Subject: servo motor with pulley for our belt axes

Hello,

We build handling machines with belt-driven axes, and need a servo motor that arrives with its timing pulley fitted. We would take about 400 a year.

It should give 1.2 Nm at 4,500 rpm, 1.6 Nm at stall and 6.4 Nm for moments, from a drive with a 320 V bus. The drive reads a two-pole resolver and a PTC overheating sensor. The belt is HTD 5M, 15 mm wide. It moves 100 mm per turn, runs 26 mm in front of the mounting face and pulls with up to 250 N for long periods. The shaft may also see 50 N endwise. The bearings must last 20,000 hours without greasing in 40 °C air. Expect dust and splashes, so IP54.

The motor bolts to an IEC 60072 FF115 face: a 95 mm pilot, and M8 bolts on a 115 mm circle, put in from the motor's side. Keep the shaft end at 14 x 30 mm, as our couplings fit that. We have 120 mm behind the mounting face, 90 mm above the shaft, and 60 mm in front before the belt guard. Some axes carry the motor along, so 4 kg is the limit with pulley and plugs.

Our cables end in M23 plugs, six poles for power and twelve for signals. Depending on the machine they leave to the front, the rear or the side, and our fitters must be able to change that without opening the motor. Where they leave to the rear or the side, there is room for the plugs.

We are aiming at a works cost of 450 dollars. I understand that you are a small motor shop, that any special tool has to pay for itself within three years at this volume, and that one fitter builds each motor with hand tools and a press.

Regards

---

**What the belt does to the shaft**

A turn of 100 mm on a 5 mm pitch means 20 teeth and a pitch radius of 15.9 mm. Rated torque then pulls the belt with 1.2 / 0.0159 = 75 N, and the 6.4 Nm peak with 400 N. The lasting 250 N sizes the bearings, and the 400 N sizes the shaft.

The belt's middle lies 25.75 mm in front of the mounting face. With the front bearing centred 14 mm behind that face and the rear one at 63.5 mm, 250 N on the belt puts 250 x (1 + 39.75 / 49.5) = 451 N on the front bearing. A slim 6003, with about 6 kN capacity, would last some 9,000 hours at 4,500 rpm. A 6203, with 9.56 kN, lasts (9,560 / 451)³ x 10⁶ / (60 x 4,500) = 35,000 hours under the belt alone. Its seat is 40 mm, which suits a standard 16 x 40 x 7 lip seal, so bearing and seal share one bore.

The front bearing locates the shaft between shoulders and two circlips. The rear 6202 floats against a wave spring of 90 N, which outweighs the 50 N end load and so takes up the play.

The shaft's weakest place is the 13.5 mm undercut behind the pulley's seat. There 400 N x 25.75 mm gives 10.3 Nm, or 43 MPa. With torque and a notch factor of 3 it is 145 MPa, and C45 bears about 250 MPa in rotating bending.

**Torque within 120 mm**

A slim rotor would have less inertia, but torque grows with diameter squared. I take a rotor of 49 mm and a stack of 28 mm. At stall the air gap then carries 1.6 / (2π x 0.0245² x 0.028) = 15 kPa, a moderate value. A 36 mm rotor at the same shear needs 52 mm of stack, and the motor grows from 103 to 127 mm. The flange is 100 mm square anyway, so the thick motor costs no room.

For the winding I choose nine tooth coils round six poles over a distributed winding. Each coil can be needle-wound in place, and its heads end about 10.4 mm from the iron. Both bearings reach into the space inside the coil heads, which saves about 11 mm.

With 81 turns of 0.5 mm wire I estimate 38 V between phases per 1,000 rpm with warm magnets. That makes √3 x 38 / 104.7 = 0.63 Nm/A, so 2.7 A gives 1.7 Nm. At 4,500 rpm the motor induces 171 V, of the 320 / √2 = 226 V that the bus can give.

Nine slots and six poles cog every 20 degrees. Skewed magnets would cure that but are special parts. I use two rows of straight loaf magnets, staggered by 10 degrees. They sit on two steel hubs of one drawing, the second turned over, and two pins set the angle. A glass bandage holds the magnets and leaves an air gap of 0.5 mm.

Brass rings stop the magnets endwise and are drilled to balance each rotor. Hubs and rings are shrunk on without keys.

The 56 sheets a motor are where the cost aim bites. I estimate 0.48 dollars a sheet by laser and 0.22 stamped, with its share of the die. That is about 15 dollars a motor, so I stamp them.

The end caps are moulded in PPS-GF40, with 1 degree of draft. The liners stand 3 mm out of the iron, and the caps lap their edges, so the wire has over 3.2 mm of creepage.

**A body without a casting**

A die-cast housing looks obvious, but if its die costs 30,000 dollars, each of 1,200 motors in three years carries 25 dollars, and every bore still has to be machined. I saw the housing from an extruded aluminium profile, 95 mm square, whose flats need no cutting. Flange and rear shield are turned from bar and then milled, and the cover is milled from plate. In steel these four would weigh about 2.5 kg more and break the 4 kg limit.

The M8 bolts come from the motor's side, so the housing has a recess of 10 mm radius on each bolt axis. The flange's own M4 screws go in from the pilot's face, with their heads below it.

Flange and rear shield are centred by registers of 77.5 and 82 mm, finished to transition fits. The stack is bonded into the housing against a shoulder. Peak torque loads that bond with only 6.4 / 0.04 = 160 N round the rim, and a set screw clocks the stack.

**Holding the pulley**

A key would leave play when the axis reverses. A common locking ring with its own screws is about 26 mm outside for this shaft, and the tooth roots lie at 26.4 mm, so nothing would be left of the pulley. A single-nut keyless bush of 14 x 22 leaves 2.2 mm under the grooves and is rated for 15 Nm. It also lets the fitter slide the pulley to the belt line. The pulley is turned steel with milled grooves. Its laser-cut rims are held by lips spread over them. The belt's back stands about 1.7 mm above the teeth, and rims of 32.5 mm would cover only 0.9 mm of it. So they are 36 mm across and stand 2.65 mm above the teeth.

**Cables that turn and unplug**

A straight M23 plug is 63.5 mm long, so even standing directly on the body it would reach 111 mm above the shaft. Bought swivelling elbows keep everything within 80 mm. They stand side by side, 31 mm apart. With its neighbour turned aside, each turns through 246 degrees.

Inside, winding, resolver and thermistors end in three keyed sockets of different sizes on the floor of the rear chamber. The elbows are wired on the bench and plugged in. The earth lead runs unbroken from the power elbow's earth pin to its own screw on bare metal.

**Building it without chipping a magnet**

The stator is wound, varnished and bonded into the housing. The rear shield follows while the housing is still open, so the fitter can see the stator's sockets through the shield's window.

The rotor, carrying the flange, then enters from the front, and the magnets pull hard towards the teeth. Two 5 mm pins in the flange enter the housing 38 mm before home. The rear brass ring reaches the stack at 31 mm and the magnets at 28 mm. The ring stands 0.2 mm proud of the bandage, so it touches first.

Elbow bases and elbows, resolver, sockets, cover and pulley come last. For service, the pulley comes off by its nut, and seal and circlips can then be reached from the front. With the two stator sockets unscrewed, the rear shield comes off with no lead cut.

**Against the email**

- Rated and stall torque, speed: reached on paper, to be tested, but the heat isn't shown. At stall the wire carries 2.7 / 0.196 = 14 A/mm², and I expect about 138 °C at the thermistors, which trip at 150 °C. Held still, one phase can carry √2 times the current, 19 A/mm². This is the tightest margin in the motor, so it gets a heat run first, held still too. If it trips, the stack must grow into the 17 mm left behind.
- 6.4 Nm peak: the shaft holds it as summed above, the bush with 15 Nm and each hub with 40 Nm. The winding should give it at about 11 A, to be tested. The customer must check that his drive supplies that current for moments.
- 250 N and 50 N for 20,000 hours: not yet shown. With the end load pulling outwards and 90 N of spring, the front bearing sees 0.56 x 451 + 2 x 140 = 533 N and lasts about 21,000 hours. A spring 10 N stronger leaves 19,000, so it must become weaker: 70 N gives 27,000 and still outweighs the end load. Grease life at about 97 °C is to be worked out from the maker's data, then tested.
- Mounting face and shaft end: met, with a 95 j6 pilot, 9 mm holes on 115 mm and an end of 14 k6 x 30 mm.
- Resolver, PTC and plugs: met, with two poles, three thermistors in series, and six and twelve pins.
- Belt line: met, 25.75 mm and adjustable to 26.
- Room: met, with 103 of 120 mm behind, 80 of 90 above and 53.5 of 60 in front.
- Mass: about 3.2 kg by estimate, to be weighed.
- IP54: O-rings at every housing joint and elbow, and a lip seal at the shaft. To be tested.
- Cable direction: met for rear and each elbow's own side, open for the front. Both can't point to the same side, so that need is missed. So I ask the customer: where both cables must leave on one side, is there room for one plug to point to the rear and its cable to be led round? From the elbow's axis, 86 mm behind the mounting face, elbow and plug reach 23 + 63.5 mm, so they end at 172.5 mm instead of 120, before the cable bends. Without that room the elbows need other places, where both plugs clear each other and stay within 90 mm above the shaft. That has to be worked out, and the model doesn't have it. Forward-pointing plugs need a machine plate that ends within 52 mm above the shaft. Does his? If not, the elbows must stand higher, and 10 mm are left for that.
- Works cost: not costed. The 450 dollars have to be summed before release, and so has the payback of cap mould and profile die. Winding, curing and balancing need more than hand tools and a press, so their machines or outside work belong in the sum. Stamped sheets, profile housing and bought connectors serve it.

One more point is open. There is no brake: without current the shaft coasts, and a vertical axis needs its own. I ask the customer whether he has any.

design.py (build123d, millimetres) builds the pieces and their assembly, and ends with product, the parts list, where each made piece names the folder of its shop programs. Its other words: bodies: what moves as one, the first standing still; joins: how the copies of a body hold; joints: a tree, each at 0 in the pose drawn; after: joints that move first; holds_by: the pair that keeps a setting, or hand, or load; cables: drawn only; order: each copy with the way it comes from, and how far; show: about six seconds of the product at work; stands: false if it is held, hung or bolted down; mounted: what a wall, door or bench holds; part_of: the larger machine; in_place: wound, tied or threaded where it sits; carries: the load of its use; yearly: how many are made in a year; spec: the ratings, loads, sizes and flows of such a product; drives: what moves each axis; tools: tool points with their payload; tolerances: datums, sizes and fits that matter, by piece. Part 1 of 3:

FILE: design.py
"""Six-pole flange servo motor, 1.6 Nm, 320 V, 4500 rpm, with resolver, two M23 elbows and a timing pulley.

Round pieces have their axis along z, which points from the shaft end to the cover; their y is up.
Turned outlines are lists of (diameter, z), with a third number where the corner is chamfered.
"""
from math import acos, asin, cos, degrees, hypot, radians, sin, tan

from build123d import *


EDGE, LEAD_IN, DRILL_POINT = 0.3, 0.5, 140
SPIGOT_PLAY, SEAT_PLAY, SLIP_PLAY = 0.01, 0.04, 0.02
ORING_CORD, ORING_DEPTH, ORING_WIDTH = 1.5, 1.15, 2.1
CLEARANCE = {2.5: 2.7, 3: 3.4, 4: 4.5}
PITCH = {2.5: 0.45, 3: 0.5, 4: 0.7, 5: 0.8}
FINE_PITCH = 1
CORNER_ANGLES = (45, 135, 225, 315)


def polar(r, angle):
    return r * cos(radians(angle)), r * sin(radians(angle))


# Flange: IEC 60072 FF115, four M8 bolts on a 115 circle round a pilot of 95 j6
FLANGE, FLANGE_T, FLANGE_D = 100, 8, 131
BOLT_PCD, BOLT_HOLE = 115, 9
PILOT_D, PILOT_H = 95, 2.5
BOLT_POINTS = [polar(BOLT_PCD / 2, a) for a in CORNER_ANGLES]

# Housing: a length of extruded profile; it ends HOUSING_L behind the flange face
BODY, BODY_D = 95, 119.5
HOUSING_L, SHIELD_L, COVER_T = 73, 26, 4
RELIEF_D, RELIEF_END, RELIEF_R = 110, 49, 10
RECESS_R, RECESS_END = 10, 37
RELIEF_SWEEP = degrees(acos(1 - (BODY_D - RELIEF_D) / 2 / RELIEF_R))
RELIEF_TOP = RELIEF_END + RELIEF_R * sin(radians(RELIEF_SWEEP))
AXIS_HEIGHT = FLANGE / 2

# Bearings (bore, outside, width) and lip seal
FRONT_BEARING, FRONT_RACE, FRONT_BEARING_Z = (17, 40, 12), 24.4, 8  # 6203
REAR_BEARING, REAR_RACE, REAR_BEARING_Z = (15, 35, 11), 21.4, 58  # 6202
SEAL, SEAL_PRESS = (16, 40, 7), 0.2
SEAL_LEAD_IN, BEARING_STOP_D = 1, 34
BORE_CLIP_GROOVE, BORE_CLIP_SLOT, BORE_CLIP_T = 42.5, 1.85, 1.75  # DIN 472, 40
SHAFT_CLIP_GROOVE, SHAFT_CLIP_SLOT, SHAFT_CLIP_T = 16.2, 1.1, 1  # DIN 471, 17
WAVE_D, WAVE_BORE, WAVE_T, WAVE_ROOM, WAVE_FREE, WAVE_SQUEEZE, WAVE_GAP = 34.6, 27.8, 0.45, 2, 3.8, 0.2, 6
FRONT_BEARING_END = FRONT_BEARING_Z + FRONT_BEARING[2]
REAR_BEARING_END = REAR_BEARING_Z + REAR_BEARING[2]
SEAL_Z = FRONT_BEARING_Z - BORE_CLIP_T - SEAL[2]  # the seal stops on the bore's circlip

# Stator: nine tooth coils on a bonded stack
STATOR_D, STATOR_BORE, BOND_GAP = 80, 50, 0.1
SHEET_T, SHEETS, STACK_Z = 0.5, 56, 26
TEETH, FIRST_TOOTH = 9, 30
TOOTH_W, YOKE_AT, TIP_AT, SLOT_MOUTH, SLOT_R = 9, 33, 26.4, 3, 0.5
NOTCH_W, NOTCH_AT = 4.2, 39
PEG_AT, PEG_HOLE, PEG_D, PEG_L = 36.2, 2, 1.85, 2.5
LINER_T, LINER_R, LINER_PLAY, LINER_LIP = 0.25, 0.3, 0.02, 1.8
WEDGE_W, WEDGE_T = 8.4, 0.5
CUFF, CUFF_PLAY = 3, 0.1  # the liners stand so far out of the stack, and the caps lap their edges: 3.2 of creepage from wire to iron (IEC 60664-1, 320 V)
CAP_D, CAP_T, CAP_WALL, CAP_SETBACK, CAP_DRAFT, CAP_FILLET = 76, 1.3, 1.3, 0.2, 1, 0.35
CAP_INNER_AT, CAP_INNER_H, SADDLE_W, SADDLE_R, SKIRT_T, SKIRT_PLAY = 25.6, 4, 9.6, 1, 1.1, 0.05
CAP_OUTER_AT, CAP_STAND = YOKE_AT + CAP_SETBACK, CUFF + CUFF_PLAY
CAP_TOP = CAP_STAND + CAP_T
CAP_OUTER_W, CAP_OUTER_H, CAP_NOTCH_W, CAP_NOTCH_DEPTH, CAP_NOTCH_PITCH = 19, 6.5, 2, 2.5, 7
COIL_FROM, COIL_TO, COIL_INSIDE_W, NEEDLE_LANE = 27.3, 32.7, 9.7, 2
PTC_D, PTC_L, PTC_AT, PTC_WALL, PTC_CREEPAGE = 2, 6, 28.5, 0.5, 6
PTC_COILS = (8, 9, 1)  # one bead in each phase, on the coil next to the star point
STACK_L = SHEETS * SHEET_T
STACK_END, STACK_MIDDLE = STACK_Z + STACK_L, STACK_Z + STACK_L / 2
LINER_L, COIL_INSIDE_L = STACK_L + 2 * CUFF, STACK_L + 2 * CAP_TOP
TOOTH_STEP = 360 / TEETH
TOOTH_ANGLES = [FIRST_TOOTH + k * TOOTH_STEP for k in range(TEETH)]
SLOT_ANGLES = [a + TOOTH_STEP / 2 for a in TOOTH_ANGLES]

# Inside of flange and housing
HUB_D, HUB_END, POCKET_D = 48, 22, 72
FRONT_REGISTER_D, FRONT_SPIGOT_L, FRONT_ORING, FRONT_ORING_Z, FRONT_ORING_W = 77.5, 6, 75, 10, 2.15
FLANGE_SCREW_PCD, FLANGE_M, FLANGE_SCREW_L, FLANGE_TAP, FLANGE_DRILL, FLANGE_SINK_D, FLANGE_SINK = 85, 4, 16, 11.5, 14, 7.5, 4.5
# Two long pins run in the housing for 10 before the magnets reach the stack, and keep the rotor off the teeth on its way in.
GUIDE_D, GUIDE_L, GUIDE_DEPTH, GUIDE_PLAY, GUIDE_ROOM, GUIDE_AT, GUIDE_ANGLES = 5, 45, 7, 0.2, 1, 44.5, (20, 200)
GUIDE_HOLE_L = GUIDE_L - GUIDE_DEPTH + GUIDE_ROOM
FLANGE_SCREW_POINTS = [polar(FLANGE_SCREW_PCD / 2, a) for a in CORNER_ANGLES]
GUIDE_POINTS = [polar(GUIDE_AT, a) for a in GUIDE_ANGLES]
REGISTER_D, SPIGOT_L = 82, 5
TIE_M, TIE_L, TIE_X, TIE_Y, TIE_TAP, TIE_DRILL, TIE_SINK_D, TIE_SINK = 4, 30, 40.5, 27.5, 10.5, 13, 8, 5
DOWEL_D, DOWEL_L, DOWEL_DEPTH, DOWEL_AT = 3, 8, 5, (36, -36)
DOWEL_PRESS, DOWEL_PLAY, REAM_STOCK, REAM_ROOM = -0.02, 0.2, 0.2, 1  # the spigot centres the rear shield, and the dowel only clocks it
SET_SCREW_M, SET_SCREW_L = 4, 8
TIE_POINTS = [(i * TIE_X, j * TIE_Y) for i in (-1, 1) for j in (-1, 1)]

# Rear shield and resolver
SHIELD_HUB_D, SHIELD_HUB_L, SHIELD_BORE = 42, 15, 24
CHAMBER_D, CHAMBER_FLOOR = 72, 2.5
WINDOW_AT, WINDOW_W, WINDOW_FROM, WINDOW_TO = 29, 9, 58, 122
RESOLVER_D, RESOLVER_L, RESOLVER_FLANGE_T, RESOLVER_BODY_D, RESOLVER_BORE = 38, 16, 4, 34, 21
RESOLVER_ROTOR_D, RESOLVER_SEAT_D = 20.4, 10
CLAMP_AT, CLAMP_ANGLES, CLAMP_D, CLAMP_T, CLAMP_HEEL_D, CLAMP_M, CLAMP_SCREW_L = 23, (30, 150, 270), 11, 2, 7, 3, 10
CLAMP_DRAW = 0.15  # the heel is so much short, so that the screw draws the head onto the resolver's flange
CLAMP_HEEL = RESOLVER_FLANGE_T - CHAMBER_FLOOR - CLAMP_DRAW
EARTH_AT, EARTH_M, EARTH_SCREW_L, LUG_T, LUG_L, LUG_BARREL_D = (-30, 0), 4, 8, 0.8, 11, 3.2
LOCK_BORE, LOCK_D, LOCK_T, LOCK_TEETH = 4.3, 8, 0.5, 11  # DIN 6798 A

# Lead connectors on the chamber's floor: poles, pitch, place round the axis, and the way round that the fixing lug points
CONNECTORS = {"Phase": dict(poles=3, pitch=3, angle=225, way=1), "Resolver": dict(poles=6, pitch=2, angle=314, way=-1), "Thermistor": dict(poles=2, pitch=2, angle=4, way=-1)}
SOCKET_AT, SOCKET_W, SOCKET_H, SOCKET_END, SOCKET_WALL, SOCKET_DEPTH, SOCKET_PLAY, SOCKET_KEY = 29.5, 6.4, 10, 1.7, 1, 7, 0.1, 1
SOCKET_LUG_AT, SOCKET_LUG_T, SOCKET_SCREW_L, LEAD_PLUG_H = 4.5, 2, 8, 14
LATCH_W, LATCH_T, LATCH_Z, LATCH_BARB, LATCH_RAMP = 3, 0.8, 7, 0.5, 1.5

# Cover
COVER_PCD, COVER_M, COVER_SCREW_L, COVER_SINK_D = 100, 4, 12, 9.1
COVER_HEAD_D, COVER_HEAD_RIM = 8.4, 0.2  # ISO 14581
COVER_HEAD_SUNK = (COVER_SINK_D - COVER_HEAD_D) / 2 - COVER_HEAD_RIM
COVER_TAP, COVER_DRILL = 10, 12.5
COVER_SPIGOT_L, COVER_PLAY, COVER_HOLLOW_D = 3, 0.1, 64
COVER_Z = HOUSING_L + SHIELD_L

# Rotor: shaft end 14 k6 x 30 with an M5 centre thread
SHAFT_D, SHAFT_OUT, END_M, END_TAP, END_DRILL = 14, 30, 5, 12.5, 16
K6, HUB_PRESS = 0.01, 0.04
COLLAR_D, HUB_SEAT_D = 23, 20
TAIL_M, TAIL_NECK_D, TAIL_NECK_L, TAIL_L, TAIL_NUT_H = 8, 6.5, 2, 8, 6.8
UNDERCUT_W, UNDERCUT_DEPTH = 1.1, 0.25
KEY_W, KEY_L, KEY_Z, KEYSEAT_DEPTH, KEYWAY_TO, KEYWAY_PLAY = 3, 10, 80.5, 1.8, 6.4, 0.03  # DIN 6885, under the resolver's rotor
POLES, STAGGER, ROTOR_HUB_AF, MAGNET_SEAT_AT, MAGNET_PLAY = 6, 10, 40, 19.2, 0.1
MAGNET_W, MAGNET_D, ROTOR_D = 21, 48.4, 49
HUB_PIN_D, HUB_PIN_L, HUB_PIN_HOLE, HUB_PIN_AT = 3, 26, 3.1, 15
BALANCE_D, BALANCE_T = 49.4, 3
BALANCE_BORE = HUB_SEAT_D - 0.02  # tighter than the hubs, since warm brass grows away from the shaft
ROW_L, HUB_PIN_ANGLE, CORE_Z = STACK_L / 2, 180 / POLES - STAGGER / 2, STACK_Z - BALANCE_T
MAGNET_L = ROW_L - MAGNET_PLAY
SEAL_LAND_END = 5
RESOLVER_END = HOUSING_L + RESOLVER_L
SHAFT_END = RESOLVER_END + TAIL_L

# Pulley: HTD 5M (ISO 13050), 20 teeth, for a belt 15 wide, on a keyless bush
PULLEY_TEETH, PULLEY_D, GROOVE_R, GROOVE_DEPTH, TIP_R = 20, 30.7, 1.65, 2.15, 0.45
PULLEY_FRONT, RIM_D, RIM_T = -36, 36, 1
PULLEY_W, PULLEY_BORE, RIM_SEAT_D, RIM_PLAY, LIP_L, LIP_D = 20.5, 22, 25, 0.3, 1, 26.4
NECK_D, NECK_L = 20, 9
NUT_AF, NUT_D, NUT_HEX_L, NUT_COLLAR_D, NUT_COLLAR_L, NUT_TURN = 22, 25.2, 4, 21, 4.5, -14
BUSH_M, BUSH_HOLE, BUSH_PLAY, CONE_ANGLE, CONE_L, SLEEVE_L, SLIT_W = 16, 9, 0.1, 4, 24, 26, 1
NUT_L = NUT_HEX_L + NUT_COLLAR_L
BUSH_L = NUT_L + NECK_L + SLEEVE_L
BUSH_Z = PULLEY_FRONT - NECK_L - NUT_L
CONE_D = BUSH_M + 2 * CONE_L * tan(radians(CONE_ANGLE))

# Receptacles: M23 x 1, swivelling, on a square base; their z is up and the barrel points to -x
PORT_Z, PORT_PITCH, PORT_D = 86, 31, 20
BASE, BASE_R, BASE_T, BASE_HOLES, BASE_M, BASE_SCREW_L = 25.6, 2.9, 2.4, 19.8, 2.5, 8
BASE_TAP, BASE_DRILL = 6.6, 8.2
NECK_OUT_D, COLLAR_H, SCALLOP_D = 23.4, 5.5, 6
DRIVER_FLUTES = (45, 110)  # up the elbow's far side: one or the other swivels over each base screw
SWIVEL_D, STEM_D, STEM_BORE, BASE_LIP, SLEEVE_H, SLEEVE_T, SWIVEL_PLAY = 20, 17.8, 14.4, 1.5, 1.4, 0.4, 0.1
BASE_ORING, NECK_ORING, SMALL_CORD, NECK_ORING_Z = 21, 18, 1, 4.25
SLEEVE_SQUEEZE, PLUG_KEY_W, PLUG_KEY_H = 0.15, 2, 0.8
STEM_L, SNAP_D, SNAP_BORE, SNAP_GROOVE_D, SNAP_T, SNAP_Z, SNAP_GAP = 1.8, 18.7, 17, 16, 0.6, -0.35, 4
BARREL_H, BARREL_D, BARREL_L, BARREL_TOP, CROWN_W, BACK_D = 18.5, 26, 22.5, 31.2, 9, 25.4
SEAM_FROM, SEAM_KNEE, SEAM_FOOT, SEAM_HIGH, SEAM_LOW, SEAM_STEP = 1 - BARREL_L, -2, 10, 18, 7.5, 0.7
CATCH_AT, CATCH_W, CATCH_H = -9, 6, 4.5
MARK_AT, MARK_L, MARK_W, MARK_DEPTH, ELBOW_FLUTES = -18.5, 2.6, 3.6, 0.5, (52, 66, 80)
M23, M23_END, MOUTH_D, INSERT_D, INSERT_FROM, INSERT_L = 23, 38, 20, 19, 11, 18
POWER_PIN, SIGNAL_PIN, PIN_FROM, PIN_L = 2, 1, 10, 26
POWER_PINS = [(5 * cos(radians(a)), 5 * sin(radians(a))) for a in (180, 120, 60, 0, 300, 240)]  # pins 1, 2, earth, 4, 5, 6
SIGNAL_PINS = [(r * cos(radians(a)), r * sin(radians(a))) for r, angles in ((5.6, range(10, 360, 40)), (2.2, (90, 210, 330))) for a in angles]
SWIVEL_IN, SWIVEL_OUT = 33, 213  # alone an elbow turns about 300 degrees; here it meets its neighbour first, either way

# Cable plugs: diameter of the coupling nut, (diameter, length) of shell and gland nut, diameter and length of the cable stub; their z runs from the elbow to the cable
COUPLING_GAP, COUPLING_L, COUPLING_FLUTES, SHELL_FLUTES, GLAND_GROOVES = 0.5, 20, 18, range(-45, 46, 15), (2, 4.2)
POWER_PLUG = dict(nut=26.6, shell=(26, 27), gland=(27.6, 16.5), cable=8, stub=18)
SIGNAL_PLUG = dict(nut=26, shell=(24.4, 19), gland=(24.8, 17), cable=14, stub=22)
POWER_GLAND_TURN, SIGNAL_GLAND_TURN = -25, 10
MARKER_AT, MARKER_TURN, CABLE_TIE_AT, CABLE_TIE_TURN = 13, -8, 9, 200
STRAP_W, STRAP_T, TAG_L, TAG_W, TAG_T, TAG_SKEW = 2.5, 1, 20, 8, 1, 12
LABEL_L, LABEL_H, LABEL_T, LABEL_Z = 50, 30, 0.2, 40


def corners(points):
    """A turned outline with its chamfers worked out, as (diameter, z)."""
    out = []
    for k, (d, z, *size) in enumerate(points):
        if not size:
            out.append((d, z))
            continue
        for d2, z2, *_ in (points[k - 1], points[(k + 1) % len(points)]):
            share = size[0] / hypot((d2 - d) / 2, z2 - z)
            out.append((d + (d2 - d) * share, z + (z2 - z) * share))
    return out


def half_section(points):
    with BuildSketch(Plane.XZ) as sketch:
        with BuildLine():
            Polyline([(d / 2, z) for d, z in corners(points)], close=True)
        make_face()
    return sketch.sketch


def tube_section(bore, outside, length, edge=0):
    cut = (edge,) if edge else ()
    return half_section([(bore, 0, *cut), (outside, 0, *cut), (outside, length, *cut), (bore, length, *cut)])


def body_outline(square=BODY, diameter=BODY_D):
    with BuildSketch() as sketch:
        Circle(diameter / 2)
        Rectangle(square, square, mode=Mode.INTERSECT)
    return sketch.sketch


def blind_hole(d, depth, core, core_depth):
    """Goes down from z = 0: tapped or reamed to d, below that the drilled core and the drill's point."""
    with BuildPart() as hole:
        revolve(half_section([(0, 0), (d + 2 * EDGE, 0), (d, -EDGE), (d, -depth), (core, -depth), (core, -core_depth), (0, -core_depth - core / 2 / tan(radians(DRILL_POINT / 2)))]), Axis.Z)
    return hole.part


def tapped_hole(m, tapped, drilled):
    return blind_hole(m, tapped, m - PITCH[m], drilled)


def dowel_hole(fit, d=DOWEL_D, depth=DOWEL_DEPTH):
    return blind_hole(d + fit, depth, d - REAM_STOCK, depth + REAM_ROOM)


def guide_hole(d=GUIDE_D + GUIDE_PLAY, depth=GUIDE_HOLE_L):
    with BuildPart() as hole:
        revolve(half_section([(0, 0), (d + 2 * EDGE, 0), (d, -EDGE), (d, -depth), (0, -depth - d / 2 / tan(radians(DRILL_POINT / 2)))]), Axis.Z)
    return hole.part


# ---------------------------------------------------------------- housings

FRONT_SPIGOT_D, FRONT_SPIGOT_END = FRONT_REGISTER_D - SPIGOT_PLAY, FLANGE_T + FRONT_SPIGOT_L
FLANGE_NOSE = [(HUB_D, HUB_END, LEAD_IN), (HUB_D, FRONT_SPIGOT_END), (FRONT_SPIGOT_D, FRONT_SPIGOT_END, LEAD_IN), (FRONT_SPIGOT_D, FLANGE_T)]
FLANGE_BORE = [(FRONT_BEARING[1], -PILOT_H, SEAL_LEAD_IN), (FRONT_BEARING[1], FRONT_BEARING_END), (BEARING_STOP_D, FRONT_BEARING_END)]
HOUSING_BORE = [
    (REGISTER_D + 2 * ORING_WIDTH, HOUSING_L), (REGISTER_D + 2 * ORING_WIDTH, HOUSING_L - ORING_DEPTH),
    (REGISTER_D, HOUSING_L - ORING_DEPTH, EDGE), (REGISTER_D, HOUSING_L - SPIGOT_L - LEAD_IN),
    (STATOR_D, HOUSING_L - SPIGOT_L - LEAD_IN, LEAD_IN), (STATOR_D, STACK_Z), (FRONT_REGISTER_D, STACK_Z)]


def make_flange():
    """The front shield. Bearing, circlips and seal go in from the pilot's side."""
    with BuildPart() as flange:
        extrude(body_outline(FLANGE, FLANGE_D), FLANGE_T)
        chamfer(flange.edges().group_by(Axis.Z)[0], EDGE)
        with Locations([(x, y, FLANGE_T) for x, y in BOLT_POINTS]):
            Hole(BOLT_HOLE / 2)
        # pilot, hub, spigot with its O-ring groove, and the seat for seal and bearing
        revolve(half_section([(0, 0), (0, -PILOT_H), (PILOT_D, -PILOT_H, LEAD_IN), (PILOT_D, 0)]), Axis.Z)
        revolve(half_section([(0, HUB_END), *FLANGE_NOSE, (0, FLANGE_T)]), Axis.Z)
        with BuildSketch(Plane.XY.offset(FRONT_ORING_Z)):
            Circle(FRONT_REGISTER_D / 2)
            Circle(FRONT_ORING / 2, mode=Mode.SUBTRACT)
        extrude(amount=FRONT_ORING_W, mode=Mode.SUBTRACT)
        mouth = corners([(PILOT_D, -PILOT_H), *FLANGE_BORE])[1:]
        revolve(half_section([(0, -PILOT_H), *mouth, (BEARING_STOP_D, HUB_END), (0, HUB_END)]), Axis.Z, mode=Mode.SUBTRACT)
        with BuildSketch(Plane.XY.offset(FRONT_BEARING_Z)):
            Circle(BORE_CLIP_GROOVE / 2)
        extrude(amount=-BORE_CLIP_SLOT, mode=Mode.SUBTRACT)
        # room for the front coil heads, screws into the housing and seats of the guide pins
        with BuildSketch(Plane.XY.offset(FLANGE_T)):
            Circle(POCKET_D / 2)
            Circle(HUB_D / 2, mode=Mode.SUBTRACT)
        extrude(amount=FRONT_SPIGOT_L, mode=Mode.SUBTRACT)
        with Locations([Location((x, y, -PILOT_H), (180, 0, 0)) for x, y in FLANGE_SCREW_POINTS]):
            CounterBoreHole(CLEARANCE[FLANGE_M] / 2, FLANGE_SINK_D / 2, FLANGE_SINK)
        with Locations([(x, y, FLANGE_T) for x, y in GUIDE_POINTS]):
            add(dowel_hole(DOWEL_PRESS, GUIDE_D, GUIDE_DEPTH), mode=Mode.SUBTRACT)
    return flange.part


def bolt_recess():
    """Room for a bolt's head and its key, about the bolt's axis."""
    with BuildPart() as recess:
        Cylinder(RECESS_R, RECESS_END + RECESS_R, align=(Align.CENTER, Align.CENTER, Align.MIN))
        fillet(recess.edges().filter_by(GeomType.CIRCLE).sort_by(Axis.Z)[-1], RECESS_R)
    return recess.part


def make_housing():
    with BuildPart() as housing:
        extrude(Plane.XY.offset(FLANGE_T) * body_outline(), HOUSING_L - FLANGE_T)
        chamfer(housing.edges().group_by(Axis.Z)[-1], EDGE)
        with BuildSketch(Plane.XZ):
            with BuildLine():
                Polyline((BODY_D / 2, RELIEF_TOP), (FLANGE_D / 2, RELIEF_TOP), (FLANGE_D / 2, 0), (RELIEF_D / 2, 0), (RELIEF_D / 2, RELIEF_END))
                TangentArc((RELIEF_D / 2, RELIEF_END), (BODY_D / 2, RELIEF_TOP), tangent=(0, 1))
            make_face()
        revolve(axis=Axis.Z, mode=Mode.SUBTRACT)
        with PolarLocations(BOLT_PCD / 2, len(CORNER_ANGLES), CORNER_ANGLES[0]):
            add(bolt_recess(), mode=Mode.SUBTRACT)
        # seats for flange, stator and rear shield, and the holes for their screws and pins
        mouth = [(FRONT_REGISTER_D, FLANGE_T + LEAD_IN), (FRONT_REGISTER_D + 2 * LEAD_IN, FLANGE_T)]
        revolve(half_section([(0, HOUSING_L), *HOUSING_BORE, *mouth, (0, FLANGE_T)]), Axis.Z, mode=Mode.SUBTRACT)
        with Locations([Location((x, y, FLANGE_T), (180, 0, 0)) for x, y in FLANGE_SCREW_POINTS]):
            add(tapped_hole(FLANGE_M, FLANGE_TAP, FLANGE_DRILL), mode=Mode.SUBTRACT)
        with Locations([Location((x, y, FLANGE_T), (180, 0, 0)) for x, y in GUIDE_POINTS]):
            add(guide_hole(), mode=Mode.SUBTRACT)
        with Locations([(x, y, HOUSING_L) for x, y in TIE_POINTS]):
            add(tapped_hole(TIE_M, TIE_TAP, TIE_DRILL), mode=Mode.SUBTRACT)
        with Locations((*DOWEL_AT, HOUSING_L)):
            add(dowel_hole(DOWEL_PRESS), mode=Mode.SUBTRACT)
        with BuildSketch(Plane.XZ):
            with Locations((0, STACK_MIDDLE)):
                Circle(SET_SCREW_M / 2)
        extrude(amount=BODY / 2, mode=Mode.SUBTRACT)
    return housing.part


def socket_length(poles, pitch, **_):
    return poles * pitch + 2 * SOCKET_END


def socket_place(angle, way, **_):
    """On the chamber's floor, with the socket's y toward its fixing lug."""
    return Location((*polar(SOCKET_AT, angle), 0), (0, 0, angle + 90 - 90 * way))


SHIELD_SEAT_Z = REAR_BEARING_END + WAVE_ROOM - HOUSING_L
SHIELD_NOSE = [(SHIELD_HUB_D, -SHIELD_HUB_L, LEAD_IN), (SHIELD_HUB_D, -SPIGOT_L), (REGISTER_D - SPIGOT_PLAY, -SPIGOT_L, LEAD_IN), (REGISTER_D - SPIGOT_PLAY, 0)]
FLOATING_SEAT_D = REAR_BEARING[1]  # H6 for the 6202, whose outer ring slides in it
SHIELD_SEAT = [(FLOATING_SEAT_D, -SHIELD_HUB_L, LEAD_IN), (FLOATING_SEAT_D, SHIELD_SEAT_Z), (SHIELD_BORE, SHIELD_SEAT_Z)]
SHIELD_CHAMBER = [
    (CHAMBER_D + 2 * ORING_WIDTH, SHIELD_L), (CHAMBER_D + 2 * ORING_WIDTH, SHIELD_L - ORING_DEPTH), (CHAMBER_D, SHIELD_L - ORING_DEPTH, EDGE),
    (CHAMBER_D, CHAMBER_FLOOR), (RESOLVER_D, CHAMBER_FLOOR, EDGE), (RESOLVER_D, 0), (SHIELD_BORE, 0)]
PORTS = [(side * PORT_PITCH / 2, PORT_Z - HOUSING_L) for side in (-1, 1)]
BASE_POINTS = [(x + i * BASE_HOLES / 2, z + j * BASE_HOLES / 2) for x, z in PORTS for i in (-1, 1) for j in (-1, 1)]
COVER_POINTS = [polar(COVER_PCD / 2, a) for a in CORNER_ANGLES]
CLAMP_POINTS = [polar(CLAMP_AT, a) for a in CLAMP_ANGLES]
SOCKET_POINTS = [tuple((socket_place(**c) * Location((0, socket_length(**c) / 2 + SOCKET_LUG_AT))).position)[:2] for c in CONNECTORS.values()]


def make_rear_shield():
    with BuildPart() as shield:
        extrude(body_outline(), SHIELD_L)
        chamfer(shield.edges().filter_by(Axis.Z, reverse=True), EDGE)
        # spigot, bearing seat, resolver chamber and the leads' window
        revolve(half_section([(SHIELD_BORE, 0), *SHIELD_SEAT[::-1], *SHIELD_NOSE]), Axis.Z)
        revolve(half_section([(0, SHIELD_L), *SHIELD_CHAMBER, (0, 0)]), Axis.Z, mode=Mode.SUBTRACT)
        with BuildSketch(Plane.XY.offset(CHAMBER_FLOOR)):
            SlotArc(Edge.make_circle(WINDOW_AT, start_angle=WINDOW_FROM, end_angle=WINDOW_TO), WINDOW_W)
        extrude(amount=-CHAMBER_FLOOR - SPIGOT_L, mode=Mode.SUBTRACT)
        chamfer(shield.edges(Select.LAST).filter_by(GeomType.CIRCLE), LEAD_IN)
        with BuildSketch(Plane.XY.offset(CHAMBER_FLOOR)):
            with Locations(CLAMP_POINTS + SOCKET_POINTS):
                Circle(CLAMP_M / 2)
            with Locations(EARTH_AT):
                Circle(EARTH_M / 2)
        extrude(amount=-CHAMBER_FLOOR - SPIGOT_L, mode=Mode.SUBTRACT)
        with Locations([(x, y, SHIELD_L) for x, y in TIE_POINTS]):
            CounterBoreHole(CLEARANCE[TIE_M] / 2, TIE_SINK_D / 2, TIE_SINK)
        with Locations([(x, y, SHIELD_L) for x, y in COVER_POINTS]):
            add(tapped_hole(COVER_M, COVER_TAP, COVER_DRILL), mode=Mode.SUBTRACT)
        with Locations(Location((*DOWEL_AT, 0), (180, 0, 0))):
            add(guide_hole(DOWEL_D + DOWEL_PLAY, DOWEL_DEPTH), mode=Mode.SUBTRACT)
        # ports and screw holes for the two receptacles
        with BuildSketch(Plane.XZ):
            with Locations(PORTS):
                Circle(PORT_D / 2)
        extrude(amount=-BODY / 2, mode=Mode.SUBTRACT)
        with Locations([Location((x, BODY / 2, z), (-90, 0, 0)) for x, z in BASE_POINTS]):
            add(tapped_hole(BASE_M, BASE_TAP, BASE_DRILL), mode=Mode.SUBTRACT)
    return shield.part


def make_cover():
    with BuildPart() as cover:
        extrude(body_outline(), COVER_T)
        chamfer(cover.edges().filter_by(Axis.Z, reverse=True), EDGE)
        # spigot ring
        revolve(half_section([(COVER_HOLLOW_D, 0), (COVER_HOLLOW_D, -COVER_SPIGOT_L), (CHAMBER_D - COVER_PLAY, -COVER_SPIGOT_L, LEAD_IN), (CHAMBER_D - COVER_PLAY, 0)]), Axis.Z)
        with Locations([(x, y, COVER_T) for x, y in COVER_POINTS]):
            CounterSinkHole(CLEARANCE[COVER_M] / 2, COVER_SINK_D / 2, counter_sink_angle=90)
    return cover.part


# ---------------------------------------------------------------- stator

def slot_corners(inset=0):
    """One side of a slot that lies along x: where tooth tip and tooth meet, where tooth and yoke meet, and the slot's root."""
    c, s = polar(1, TOOTH_STEP / 2)
    flank, yoke, tip = TOOTH_W / 2 + inset, YOKE_AT - inset, TIP_AT + inset
    return [(tip, (tip * s - flank) / c), (yoke * c + flank * s, yoke * s - flank * c), (yoke / c, 0)]


def slot_outline():
    """A slot with its mouth, which runs on into the bore."""
    side = [(STATOR_BORE / 2 - 1, SLOT_MOUTH / 2), (TIP_AT, SLOT_MOUTH / 2), *slot_corners()]
    return side + [(x, -y) for x, y in side[-2::-1]]


def make_lamination():
    with BuildSketch() as slot:
        Polygon(*slot_outline()[::-1], align=None)
        fillet(slot.vertices().filter_by(lambda v: v.X > TIP_AT + 1 or abs(v.Y) > SLOT_MOUTH), SLOT_R)
    with BuildPart() as lamination:
        with BuildSketch():
            Circle((STATOR_D - BOND_GAP) / 2)
            Circle(STATOR_BORE / 2, mode=Mode.SUBTRACT)
            with PolarLocations(0, TEETH, SLOT_ANGLES[0]):
                add(slot.sketch, mode=Mode.SUBTRACT)
            with PolarLocations(PEG_AT, TEETH, FIRST_TOOTH):
                Circle(PEG_HOLE / 2, mode=Mode.SUBTRACT)
            with PolarLocations(NOTCH_AT + NOTCH_W / 2, TEETH, FIRST_TOOTH):
                RectangleRounded(NOTCH_W, NOTCH_W, SLOT_R, mode=Mode.SUBTRACT)
        extrude(amount=SHEET_T)
    return lamination.part


def liner_line(inset):
    """The corners of a slot liner from lip to lip, so far inside the slot's wall."""
    side = [(TIP_AT + inset, LINER_LIP), *slot_corners(inset)]
    return side + [(x, -y) for x, y in side[-2::-1]]


def make_slot_liner():
    outer, inner = liner_line(LINER_PLAY), liner_line(LINER_PLAY + LINER_T)
    with BuildPart() as liner:
        with BuildSketch():
            with BuildLine():
                FilletPolyline(*outer, radius=LINER_R + LINER_T)
                FilletPolyline(*inner, radius=LINER_R)
                Line(outer[0], inner[0])
                Line(outer[-1], inner[-1])
            make_face()
        extrude(amount=LINER_L, dir=(0, 0, 1))
    return liner.part


def make_slot_wedge():
    with BuildPart() as wedge:
        with BuildSketch():
            Rectangle(WEDGE_W, LINER_L)
        extrude(amount=WEDGE_T)
    return wedge.part


def make_end_cap():
    """Insulates one end of the stack. A skirt backs the liners' cuffs; on it lie a ring and, for each tooth, a round-edged saddle between two coil cheeks."""
    with BuildPart() as tooth:
        with BuildSketch(Plane.YZ.offset(CAP_INNER_AT + CAP_WALL / 2)) as saddle:
            with Locations((0, CAP_STAND)):
                Rectangle(SADDLE_W, CAP_T, align=(Align.CENTER, Align.MIN))
            fillet(saddle.vertices().group_by(Axis.Y)[-1], SADDLE_R)
        extrude(amount=CAP_OUTER_AT - CAP_INNER_AT)
        for at, width, foot, height in ((CAP_INNER_AT, SADDLE_W, CAP_STAND, CAP_INNER_H), (CAP_OUTER_AT, CAP_OUTER_W, CAP_TOP, CAP_OUTER_H)):
            with BuildSketch(Plane.XY.offset(foot)):
                with Locations((at, 0)):
                    Rectangle(CAP_WALL, width, align=(Align.MIN, Align.CENTER))
            extrude(amount=CAP_TOP + height - foot, taper=CAP_DRAFT)
        # fillets where the outer cheek stands on the ring
        for at, way in ((CAP_OUTER_AT, -1), (CAP_OUTER_AT + CAP_WALL, 1)):
            with BuildSketch(Plane.XZ):
                with Locations((at, CAP_TOP)):
                    Rectangle(2 * CAP_FILLET, CAP_FILLET, align=(Align.CENTER, Align.MIN))
                with Locations((at + way * CAP_FILLET, CAP_TOP + CAP_FILLET)):
                    Circle(CAP_FILLET, mode=Mode.SUBTRACT)
            extrude(amount=(CAP_OUTER_W - 1) / 2, both=True)
        # notches for the wire ends
        with Locations([(CAP_OUTER_AT, side * CAP_NOTCH_PITCH / 2, CAP_TOP + CAP_OUTER_H) for side in (-1, 1)]):
            Box(3 * CAP_WALL, CAP_NOTCH_W, 2 * CAP_NOTCH_DEPTH, mode=Mode.SUBTRACT)
        # the skirt along both flanks
        with BuildSketch(Plane.XY.offset(CAP_STAND)):
            with Locations([(CAP_INNER_AT + CAP_SETBACK, side * ((TOOTH_W - SKIRT_T) / 2 - SKIRT_PLAY)) for side in (-1, 1)]):
                Rectangle(YOKE_AT + SKIRT_T / 2 - CAP_INNER_AT, SKIRT_T, align=(Align.MIN, Align.CENTER))
        extrude(amount=-CAP_STAND, taper=CAP_DRAFT)
    with BuildPart() as cap:
        with BuildSketch(Plane.XY.offset(CAP_STAND)):
            Circle(CAP_D / 2)
            RegularPolygon(YOKE_AT - LINER_T, TEETH, major_radius=False, rotation=TOOTH_STEP / 2, mode=Mode.SUBTRACT)
        extrude(amount=CAP_T)
        # the skirt along the yoke
        for at, way, mode in ((YOKE_AT + SKIRT_PLAY + SKIRT_T, 1, Mode.ADD), (YOKE_AT + SKIRT_PLAY, -1, Mode.SUBTRACT)):
            for z in (0, CAP_STAND):
                with BuildSketch(Plane.XY.offset(z)):
                    RegularPolygon(at - way * (CAP_STAND - z) * tan(radians(CAP_DRAFT)), TEETH, major_radius=False, rotation=TOOTH_STEP / 2)
            loft(ruled=True, mode=mode)
        with PolarLocations(0, TEETH):
            add(tooth.part)
        with BuildSketch(Plane.XY.offset(CAP_STAND)):
            with PolarLocations(PEG_AT, TEETH):
                Circle(PEG_D / 2)
        extrude(amount=-CAP_STAND - PEG_L, taper=CAP_DRAFT)
    return cap.part


def coil_build(at):
    """How thick the turns lie at that distance from the axis, up to the winding needle's lane."""
    c, s = polar(1, TOOTH_STEP / 2)
    return (at * s - NEEDLE_LANE / 2) / c - COIL_INSIDE_W / 2


def head_top(at):
    """Where the rear coil heads end, at that distance from the axis."""
    return STACK_END + CAP_TOP + coil_build(at)


def make_coil():
    with BuildPart() as coil:
        for at in (COIL_FROM, COIL_TO):
            with BuildSketch(Plane.YZ.offset(at)):
                RectangleRounded(COIL_INSIDE_W + 2 * coil_build(at), COIL_INSIDE_L + 2 * coil_build(at), SADDLE_R + coil_build(at))
        loft(ruled=True)
        with BuildSketch(Plane.YZ):
            RectangleRounded(COIL_INSIDE_W, COIL_INSIDE_L, SADDLE_R)
        extrude(amount=STATOR_D / 2, mode=Mode.SUBTRACT)
    return coil.part


def make_thermistor():
    with BuildPart() as bead:
        Cylinder(PTC_D / 2, PTC_L)
    return bead.part


def make_thermistor_sleeve():
    """Reinforced insulation between the mains winding and the signal circuit (IEC 61800-5-1): shut at one end, and run on past the bead over its double-insulated leads."""
    with BuildPart() as sleeve:
        tip, mouth, outside = -PTC_L / 2 - PTC_WALL, PTC_L / 2 + PTC_CREEPAGE, PTC_D + 2 * PTC_WALL
        revolve(half_section([(0, tip), (outside, tip, EDGE), (outside, mouth), (PTC_D, mouth), (PTC_D, -PTC_L / 2), (0, -PTC_L / 2)]), Axis.Z)
    return sleeve.part


# ---------------------------------------------------------------- rotor

# (diameter, from, to) of the ground seats
SHAFT_SEATS = {
    "pulley": (SHAFT_D + K6, -SHAFT_OUT, 0), "seal": (SEAL[0], 0, SEAL_LAND_END), "front bearing": (FRONT_BEARING[0] + K6, SEAL_LAND_END, FRONT_BEARING_END),
    "hubs": (HUB_SEAT_D + HUB_PRESS, CORE_Z, REAR_BEARING_Z), "rear bearing": (REAR_BEARING[0] + K6, REAR_BEARING_Z, HOUSING_L),
    "resolver": (RESOLVER_SEAT_D - SLIP_PLAY, HOUSING_L, RESOLVER_END - TAIL_NECK_L)}
# (diameter, from, width) of the undercuts at the shoulders, the circlip groove and the thread's relief
SHAFT_FRONT_GROOVES = [(SHAFT_D - 2 * UNDERCUT_DEPTH, -UNDERCUT_W, UNDERCUT_W), (SHAFT_CLIP_GROOVE, FRONT_BEARING_Z - SHAFT_CLIP_SLOT, SHAFT_CLIP_SLOT),
                       (FRONT_BEARING[0] - 2 * UNDERCUT_DEPTH, FRONT_BEARING_END - UNDERCUT_W, UNDERCUT_W)]
SHAFT_REAR_GROOVES = [(HUB_SEAT_D - 2 * UNDERCUT_DEPTH, CORE_Z, UNDERCUT_W), (REAR_BEARING[0] - 2 * UNDERCUT_DEPTH, REAR_BEARING_Z, UNDERCUT_W),
                      (RESOLVER_SEAT_D - 2 * UNDERCUT_DEPTH, HOUSING_L, UNDERCUT_W), (TAIL_NECK_D, RESOLVER_END - TAIL_NECK_L, TAIL_NECK_L)]


def shaft_steps(stock=0):
    """The shaft's outline from each end to its collar, with so much stock a side on the seats."""
    seat = {name: (d + 2 * stock, a, b) for name, (d, a, b) in SHAFT_SEATS.items()}
    front = [p for d, a, b in (seat["pulley"], seat["seal"]) for p in ((d, a, 0.4 + stock), (d, b))]
    front += [(seat["front bearing"][0], SEAL_LAND_END + LEAD_IN), (seat["front bearing"][0], FRONT_BEARING_END)]
    tail = (TAIL_M, RESOLVER_END - TAIL_NECK_L, SHAFT_END)
    steps = ((tail, 0.8), (seat["resolver"], LEAD_IN), (seat["rear bearing"], EDGE), (seat["hubs"], 0.4))
    rear = [p for (d, a, b), lead_in in steps for p in ((d, b, lead_in + stock), (d, a))]
    return [*front, (COLLAR_D, FRONT_BEARING_END, EDGE)], [*rear, (COLLAR_D, CORE_Z, EDGE)]


def make_shaft():
    front, rear = shaft_steps()
    with BuildPart() as shaft:
        revolve(half_section([(0, -SHAFT_OUT), *front, *rear[::-1], (0, SHAFT_END)]), Axis.Z)
        for d, z, width in SHAFT_FRONT_GROOVES + SHAFT_REAR_GROOVES:
            revolve(half_section([(d, z), (COLLAR_D, z), (COLLAR_D, z + width), (d, z + width)]), Axis.Z, mode=Mode.SUBTRACT)
        with BuildSketch(Plane.YZ.offset(RESOLVER_SEAT_D / 2 - KEYSEAT_DEPTH)):
            with Locations((0, KEY_Z)):
                SlotOverall(KEY_L, KEY_W, rotation=90)
        extrude(amount=KEY_W, mode=Mode.SUBTRACT)
        with Locations(Location((0, 0, -SHAFT_OUT), (180, 0, 0))):
            add(tapped_hole(END_M, END_TAP, END_DRILL), mode=Mode.SUBTRACT)
    return shaft.part


HUB_BORE = [(HUB_SEAT_D + 2 * LEAD_IN, ROW_L), (HUB_SEAT_D, ROW_L - LEAD_IN), (HUB_SEAT_D, LEAD_IN), (HUB_SEAT_D + 2 * LEAD_IN, 0)]
HUB_PIN_POINTS = [polar(side * HUB_PIN_AT, HUB_PIN_ANGLE) for side in (-1, 1)]


def make_rotor_hub():
    """Carries one row of magnets, each between two ribs. Two opposite pin holes lie half the stagger off the seats' middle; the second hub is turned over."""
    with BuildPart() as hub:
        with BuildSketch():
            RegularPolygon(ROTOR_HUB_AF / 2, POLES, major_radius=False)
            with PolarLocations(MAGNET_SEAT_AT, POLES, 180 / POLES):
                Rectangle(ROTOR_HUB_AF / 2, MAGNET_W + MAGNET_PLAY, align=(Align.MIN, Align.CENTER), mode=Mode.SUBTRACT)
        extrude(amount=ROW_L)
        revolve(half_section([(0, ROW_L), *HUB_BORE, (0, 0)]), Axis.Z, mode=Mode.SUBTRACT)
        with Locations([(x, y, ROW_L) for x, y in HUB_PIN_POINTS]):
            Hole(HUB_PIN_HOLE / 2)
    return hub.part


def make_balancing_ring():
    """Stops the magnets endwise, and stands proud of the bandage, so that it alone can touch the stator's bore on the way in.

    The finished rotor is balanced in two planes to ISO 21940 G2.5 at 4500 rpm (1.8 g mm a plane), with a half key, by drilling the rings' outer faces:
    a hole of 4 x 2.5 on a 40 circle takes 5 g mm. The holes differ from rotor to rotor and are left out
    """
    with BuildPart() as ring:
        revolve(tube_section(BALANCE_BORE, BALANCE_D, BALANCE_T, EDGE), Axis.Z)
    return ring.part


def make_magnet():
    with BuildPart() as magnet:
        with BuildSketch():
            Circle(MAGNET_D / 2)
            with Locations((MAGNET_SEAT_AT, 0)):
                Rectangle(MAGNET_W, MAGNET_W, align=(Align.MIN, Align.CENTER), mode=Mode.INTERSECT)
        extrude(amount=MAGNET_L)
    return magnet.part


def make_bandage():
    with BuildPart() as bandage:
        revolve(tube_section(MAGNET_D, ROTOR_D, STACK_L), Axis.Z)
    return bandage.part


def make_key():
    with BuildPart() as key:
        with BuildSketch(Plane.YZ):
            SlotOverall(KEY_L, KEY_W, rotation=90)
        extrude(amount=KEY_W)
    return key.part


def ball_track(bearing, race):
    """Radius of the ball circle, and of a ball."""
    return race / 2 + 0.08 * (bearing[1] - bearing[0]), 0.145 * (bearing[1] - bearing[0])


def inner_ring(bearing, race):
    with BuildPart() as ring:
        revolve(half_section([(bearing[0], 0, EDGE), (race, 0), (race, bearing[2]), (bearing[0], bearing[2], EDGE)]), Axis.Z)
        with Locations((0, 0, bearing[2] / 2)):
            Torus(*ball_track(bearing, race), mode=Mode.SUBTRACT)
    return ring.part


def outer_ring(bearing, race):
    track, ball = ball_track(bearing, race)
    with BuildPart() as ring:
        revolve(half_section([(race + 0.5, 0), (bearing[1], 0, EDGE), (bearing[1], bearing[2], EDGE), (race + 0.5, bearing[2])]), Axis.Z)
        with Locations((0, 0, bearing[2] / 2)):
            Torus(track, ball - 0.02)
    return ring.part


def make_front_inner_ring():
    return inner_ring(FRONT_BEARING, FRONT_RACE)


def make_front_outer_ring():
    return outer_ring(FRONT_BEARING, FRONT_RACE)


def make_rear_inner_ring():
    return inner_ring(REAR_BEARING, REAR_RACE)


def make_rear_outer_ring():
    return outer_ring(REAR_BEARING, REAR_RACE)


def circlip(outside, bore, offset, lug_at, lug_d, gap, thickness):
    with BuildPart() as clip:
        with BuildSketch():
            with Locations((0, min(offset, 0))):
                Circle(outside / 2)
            with Locations((0, max(offset, 0))):
                Circle(bore / 2, mode=Mode.SUBTRACT)
            lugs = [polar(lug_at, 90 + side * degrees(asin((gap + lug_d) / 2 / lug_at))) for side in (-1, 1)]
            with Locations(lugs):
                Circle(lug_d / 2 + 0.1)
                Circle(lug_d / 4, mode=Mode.SUBTRACT)
            Rectangle(gap + 0.4, outside, align=(Align.CENTER, Align.MIN), mode=Mode.SUBTRACT)
        extrude(amount=thickness)
    return clip.part


def make_bore_circlip():
    return circlip(outside=BORE_CLIP_GROOVE, bore=36.5, offset=0.9, lug_at=17.6, lug_d=4.6, gap=6, thickness=BORE_CLIP_T)


def make_shaft_circlip():
    return circlip(outside=19.8, bore=SHAFT_CLIP_GROOVE, offset=-0.5, lug_at=10.1, lug_d=3.4, gap=1.4, thickness=SHAFT_CLIP_T)


def make_wave_washer():
    """A split ring of three waves. It presses the rear bearing forward with more than the rated axial load."""
    rise = (WAVE_ROOM + WAVE_SQUEEZE - WAVE_T) / 2
    angles = [30 + WAVE_GAP / 2 + k * (360 - WAVE_GAP) / 36 for k in range(37)]
    rims = [Edge.make_spline([Vector(*polar(d / 2, a), rise * cos(radians(3 * a))) for a in angles]) for d in (WAVE_BORE, WAVE_D)]
    with BuildPart() as washer:
        add(Solid.extrude(Face.make_surface_from_curves(*rims), (0, 0, WAVE_T)))
    return washer.part


def make_shaft_seal():
    bore, outside, width = SEAL
    with BuildPart() as seal:
        revolve(half_section([(bore + 1, 0), (outside + SEAL_PRESS, 0), (outside + SEAL_PRESS, width, LEAD_IN), (outside - 3, width), (outside - 3, 1.5), (bore + 3, 1.5),
                              (bore + 3, width - 1), (bore + 1, width - 1), (bore - 0.3, width - 2), (bore + 1, width - 4)]), Axis.Z)
    return seal.part


def o_ring(bore, cord):
    with BuildPart() as ring:
        Torus((bore + cord) / 2, cord / 2)
    return ring.part


def make_flange_o_ring():
    return o_ring(FRONT_ORING, ORING_CORD)


def make_shield_o_ring():
    return o_ring(REGISTER_D, ORING_CORD)


def make_cover_o_ring():
    return o_ring(CHAMBER_D, ORING_CORD)


# ---------------------------------------------------------------- resolver

def make_resolver_stator():
    flange = RESOLVER_D - SEAT_PLAY
    with BuildPart() as stator:
        revolve(half_section([(RESOLVER_BORE, 0), (flange, 0, LEAD_IN), (flange, RESOLVER_FLANGE_T), (RESOLVER_BODY_D, RESOLVER_FLANGE_T), (RESOLVER_BODY_D, RESOLVER_L, EDGE),
                              (RESOLVER_BODY_D - 3, RESOLVER_L), (RESOLVER_BODY_D - 3, RESOLVER_L - 1), (RESOLVER_BORE, RESOLVER_L - 1)]), Axis.Z)
    return stator.part

def make_resolver_rotor():
    with BuildPart() as rotor:
        revolve(tube_section(RESOLVER_SEAT_D, RESOLVER_ROTOR_D, RESOLVER_L, EDGE), Axis.Z)
        # the gap between the rotary transformer and the wound rotor
        revolve(half_section([(15, 6), (RESOLVER_D, 6), (RESOLVER_D, 8), (15, 8)]), Axis.Z, mode=Mode.SUBTRACT)
        with BuildSketch():
            Rectangle(KEYWAY_TO, KEY_W + KEYWAY_PLAY, align=(Align.MIN, Align.CENTER))
        extrude(amount=RESOLVER_L, mode=Mode.SUBTRACT)
    return rotor.part


CLAMP_OUTLINE = [(CLAMP_HEEL_D, 0, EDGE), (CLAMP_HEEL_D, CLAMP_HEEL), (CLAMP_D, CLAMP_HEEL), (CLAMP_D, CLAMP_HEEL + CLAMP_T)]


def make_resolver_clamp():
    with BuildPart() as clamp:
        revolve(half_section([(0, 0), *CLAMP_OUTLINE, (0, CLAMP_HEEL + CLAMP_T)]), Axis.Z)
        Hole(CLEARANCE[CLAMP_M] / 2)
    return clamp.part


def make_earth_lug():
    with BuildPart() as lug:
        with BuildSketch():
            Circle(EARTH_M)
            Rectangle(LUG_BARREL_D, LUG_L - 3, align=(Align.CENTER, Align.MIN))
            Circle(EARTH_M / 2 + 0.15, mode=Mode.SUBTRACT)
        extrude(amount=LUG_T)
        with BuildSketch(Plane.XZ.offset(-LUG_L)):
            with Locations((0, LUG_BARREL_D / 2 + 0.1)):
                Circle(LUG_BARREL_D / 2)
        extrude(amount=5)
    return lug.part


def make_lock_washer():
    with BuildPart() as washer:
        with BuildSketch():
            Circle(LOCK_D / 2)
            Circle(LOCK_BORE / 2, mode=Mode.SUBTRACT)
            with PolarLocations(LOCK_D / 2, LOCK_TEETH):
                Rectangle(2, 0.4, mode=Mode.SUBTRACT)
        extrude(amount=LOCK_T)
    return washer.part


# ---------------------------------------------------------------- lead connectors

def socket_mouth(length, play):
    """The socket's opening with its polarising rib, less so much a side."""
    with BuildSketch() as mouth:
        Rectangle(SOCKET_W - 2 * (SOCKET_WALL + play), length - 2 * (SOCKET_WALL + play))
        with Locations((SOCKET_W / 2 - SOCKET_WALL, length / 2 - SOCKET_WALL)):
            Rectangle(2 * (SOCKET_KEY + play), 2 * (SOCKET_KEY + play), mode=Mode.SUBTRACT)
    return mouth.sketch


def lead_socket(**connector):
    """Ends the leads of winding, resolver or thermistors. Unscrewed, it passes through the rear shield's window."""
    length = socket_length(**connector)
    end = length / 2
    with BuildPart() as socket:
        Box(SOCKET_W, length, SOCKET_H, align=(Align.CENTER, Align.CENTER, Align.MIN))
        extrude(Plane.XY.offset(SOCKET_H) * socket_mouth(length, 0), -SOCKET_DEPTH, mode=Mode.SUBTRACT)
        with BuildSketch():
            with Locations((0, end + SOCKET_LUG_AT)):
                Rectangle(SOCKET_W, SOCKET_LUG_AT, align=(Align.CENTER, Align.MAX))
                Circle(SOCKET_W / 2)
                Circle(CLEARANCE[CLAMP_M] / 2, mode=Mode.SUBTRACT)
        extrude(amount=SOCKET_LUG_T)
        # the catch for the plug's latch
        with BuildSketch(Plane.YZ):
            Polygon((end, LATCH_Z), (end + LATCH_BARB, LATCH_Z), (end, LATCH_Z + LATCH_RAMP), align=None)
        extrude(amount=LATCH_W / 2, both=True)
    return socket.part


def lead_plug(**connector):
    """Ends the leads of an elbow, and passes through its base and port."""
    length = socket_length(**connector)
    end, arm = length / 2, length / 2 + LATCH_BARB + SOCKET_PLAY
    with BuildPart() as plug:
        extrude(Plane.XY.offset(SOCKET_H) * socket_mouth(length, SOCKET_PLAY), SOCKET_PLAY - SOCKET_DEPTH)
        chamfer(plug.edges().group_by(Axis.Z)[0], EDGE)
        with Locations((0, 0, SOCKET_H)):
            Box(SOCKET_W, length, LEAD_PLUG_H - SOCKET_H, align=(Align.CENTER, Align.CENTER, Align.MIN))
        with BuildSketch(Plane.YZ):
            Polygon((end, LEAD_PLUG_H), (end, LEAD_PLUG_H - LATCH_T), (arm, LEAD_PLUG_H - LATCH_T), (arm, LATCH_Z), (arm - LATCH_BARB, LATCH_Z),
                    (arm, LATCH_Z - LATCH_RAMP), (arm + LATCH_T, LATCH_Z - LATCH_RAMP), (arm + LATCH_T, LEAD_PLUG_H), align=None)
        extrude(amount=LATCH_W / 2, both=True)
    return plug.part


def make_phase_socket():
    return lead_socket(**CONNECTORS["Phase"])


def make_phase_plug():
    return lead_plug(**CONNECTORS["Phase"])


def make_resolver_socket():
    return lead_socket(**CONNECTORS["Resolver"])


def make_resolver_plug():
    return lead_plug(**CONNECTORS["Resolver"])


def make_thermistor_socket():
    return lead_socket(**CONNECTORS["Thermistor"])


def make_thermistor_plug():
    return lead_plug(**CONNECTORS["Thermistor"])


# ---------------------------------------------------------------- pulley

def pulley_outline(staked):
    """From the front of the bore round to its rear. The lips that hold the rims are turned straight, and spread once the rims are on."""
    def end(face, way):
        length = LIP_L * (RIM_SEAT_D ** 2 - PULLEY_BORE ** 2) / (LIP_D ** 2 - PULLEY_BORE ** 2) if staked else LIP_L
        rim, tip = face + way * RIM_T, face + way * (RIM_T + length)
        lip = [(LIP_D, tip), (LIP_D, rim), (RIM_SEAT_D, rim)] if staked else [(RIM_SEAT_D, tip)]
        return [(PULLEY_BORE, tip, EDGE), *lip, (RIM_SEAT_D, face), (PULLEY_D, face)]
    return end(0, -1) + end(PULLEY_W, 1)[::-1]


GROOVE_AT, TIP_CENTRE = PULLEY_D / 2 - GROOVE_DEPTH + GROOVE_R, PULLEY_D / 2 - TIP_R
TIP_ANGLE = degrees(acos((GROOVE_AT ** 2 + TIP_CENTRE ** 2 - (GROOVE_R + TIP_R) ** 2) / (2 * GROOVE_AT * TIP_CENTRE)))


def groove_side(offset=0):
    """One side of a groove that lies along x, so far off the metal: its root, where root and tip radius meet, and where the tooth's land begins."""
    share = (GROOVE_R - offset) / (GROOVE_R + TIP_R)
    x, y = polar(TIP_CENTRE, TIP_ANGLE)
    return [(GROOVE_AT - GROOVE_R + offset, 0), (GROOVE_AT + share * (x - GROOVE_AT), share * y), polar(PULLEY_D / 2 + offset, TIP_ANGLE)]


def belt_groove():
    root, flank, land = groove_side()
    with BuildSketch() as groove:
        with BuildLine():
            RadiusArc(root, flank, GROOVE_R)
            RadiusArc(flank, land, -TIP_R)
            Polyline(land, polar(RIM_D, TIP_ANGLE), (RIM_D, 0))
            mirror(about=Plane.XZ)
        make_face()
    return groove.sketch


def pulley(staked):
    with BuildPart() as wheel:
        revolve(half_section(pulley_outline(staked)), Axis.Z)
        with BuildSketch():
            with PolarLocations(0, PULLEY_TEETH):
                add(belt_groove())
        extrude(amount=PULLEY_W, dir=(0, 0, 1), mode=Mode.SUBTRACT)
    return wheel.part


def make_pulley():
    return pulley(staked=True)


def make_pulley_rim():
    with BuildPart() as rim:
        with BuildSketch():
            Circle(RIM_D / 2)
            Circle((RIM_SEAT_D + RIM_PLAY) / 2, mode=Mode.SUBTRACT)
        extrude(amount=RIM_T)
    return rim.part


def slits(count):
    with BuildSketch(Plane.XY.offset(BUSH_L)) as sketch:
        with PolarLocations(PULLEY_BORE / 2, count):
            Rectangle(PULLEY_BORE - 2, SLIT_W)
    return sketch.sketch


def make_bush_cone():
    """The slit cone that the nut draws into the sleeve, so that it closes on the shaft"""
    floor = -SHAFT_OUT - BUSH_Z - 1
    with BuildPart() as cone:
        revolve(half_section([(BUSH_HOLE, 0), (BUSH_M, 0, LEAD_IN), (BUSH_M, BUSH_L - CONE_L), (CONE_D, BUSH_L), (SHAFT_D, BUSH_L, LEAD_IN), (SHAFT_D, floor), (BUSH_HOLE, floor)]), Axis.Z)
        extrude(slits(4), -CONE_L, mode=Mode.SUBTRACT)
    return cone.part


def make_bush_sleeve():
    """The nut bears on its neck, and the cone spreads it in the pulley's bore."""
    shoulder = NUT_L + NECK_L
    with BuildPart() as sleeve:
        revolve(half_section([(BUSH_M + BUSH_PLAY, NUT_L), (NECK_D, NUT_L, EDGE), (NECK_D, shoulder), (PULLEY_BORE, shoulder), (PULLEY_BORE, BUSH_L, LEAD_IN), (CONE_D, BUSH_L),
                              (BUSH_M + BUSH_PLAY, BUSH_L - CONE_L + BUSH_PLAY / 2 / tan(radians(CONE_ANGLE)))]), Axis.Z)
        extrude(slits(3), -SLEEVE_L, mode=Mode.SUBTRACT)
    return sleeve.part


def make_bush_nut():
    with BuildPart() as nut:
        revolve(half_section([(BUSH_M, NUT_L), (NUT_COLLAR_D, NUT_L, EDGE), (NUT_COLLAR_D, NUT_HEX_L), (NUT_D, NUT_HEX_L, EDGE), (NUT_D, 0, LEAD_IN), (BUSH_M, 0)]), Axis.Z)
        with BuildSketch():
            RegularPolygon(NUT_AF / 2, 6, major_radius=False)
        extrude(amount=NUT_L, mode=Mode.INTERSECT)
        with Locations((0, 0, NUT_HEX_L + NUT_COLLAR_L / 2)):
            Torus(NUT_COLLAR_D / 2 + 0.2, 0.7, mode=Mode.SUBTRACT)
    return nut.part


# ---------------------------------------------------------------- receptacles and plugs

BARREL = Plane((0, 0, BARREL_H), x_dir=(0, -1, 0), z_dir=(-1, 0, 0))


def make_receptacle_base():
    with BuildPart() as base:
        with BuildSketch():
            RectangleRounded(BASE, BASE, BASE_R)
        extrude(amount=BASE_T)
        with BuildSketch(Plane.XY.offset(BASE_T)):
            Circle(NECK_OUT_D / 2)
            with GridLocations(BASE_HOLES, BASE_HOLES, 2, 2):
                Circle(SCALLOP_D / 2, mode=Mode.SUBTRACT)
        extrude(amount=COLLAR_H - BASE_T)
        with GridLocations(BASE_HOLES, BASE_HOLES, 2, 2):
            Hole(CLEARANCE[BASE_M] / 2)
        # swivel bore and O-ring groove
        revolve(half_section([(0, 0), (STEM_D + SWIVEL_PLAY, 0), (STEM_D + SWIVEL_PLAY, BASE_LIP, LEAD_IN), (SWIVEL_D, BASE_LIP), (SWIVEL_D, COLLAR_H - EDGE),
                              (SWIVEL_D + 2 * EDGE, COLLAR_H), (0, COLLAR_H)]), Axis.Z, mode=Mode.SUBTRACT)
        revolve(tube_section(BASE_ORING - 0.4, BASE_ORING + 2 * SMALL_CORD + 0.4, 0.8 * SMALL_CORD), Axis.Z, mode=Mode.SUBTRACT)
    return base.part


def make_friction_sleeve():
    """A wavy spring ring that presses on stem and base by turns"""
    middle, swing = (STEM_D + SWIVEL_D) / 4, (SWIVEL_D - STEM_D) / 4 - SLEEVE_T / 2 + SLEEVE_SQUEEZE
    with BuildPart() as sleeve:
        for side, mode in ((1, Mode.ADD), (-1, Mode.SUBTRACT)):
            with BuildSketch():
                with BuildLine():
                    Spline([polar(middle + side * SLEEVE_T / 2 + swing * cos(radians(4 * a)), a) for a in range(0, 360, 15)], periodic=True)
                make_face()
            extrude(amount=SLEEVE_H, dir=(0, 0, 1), mode=mode)
    return sleeve.part
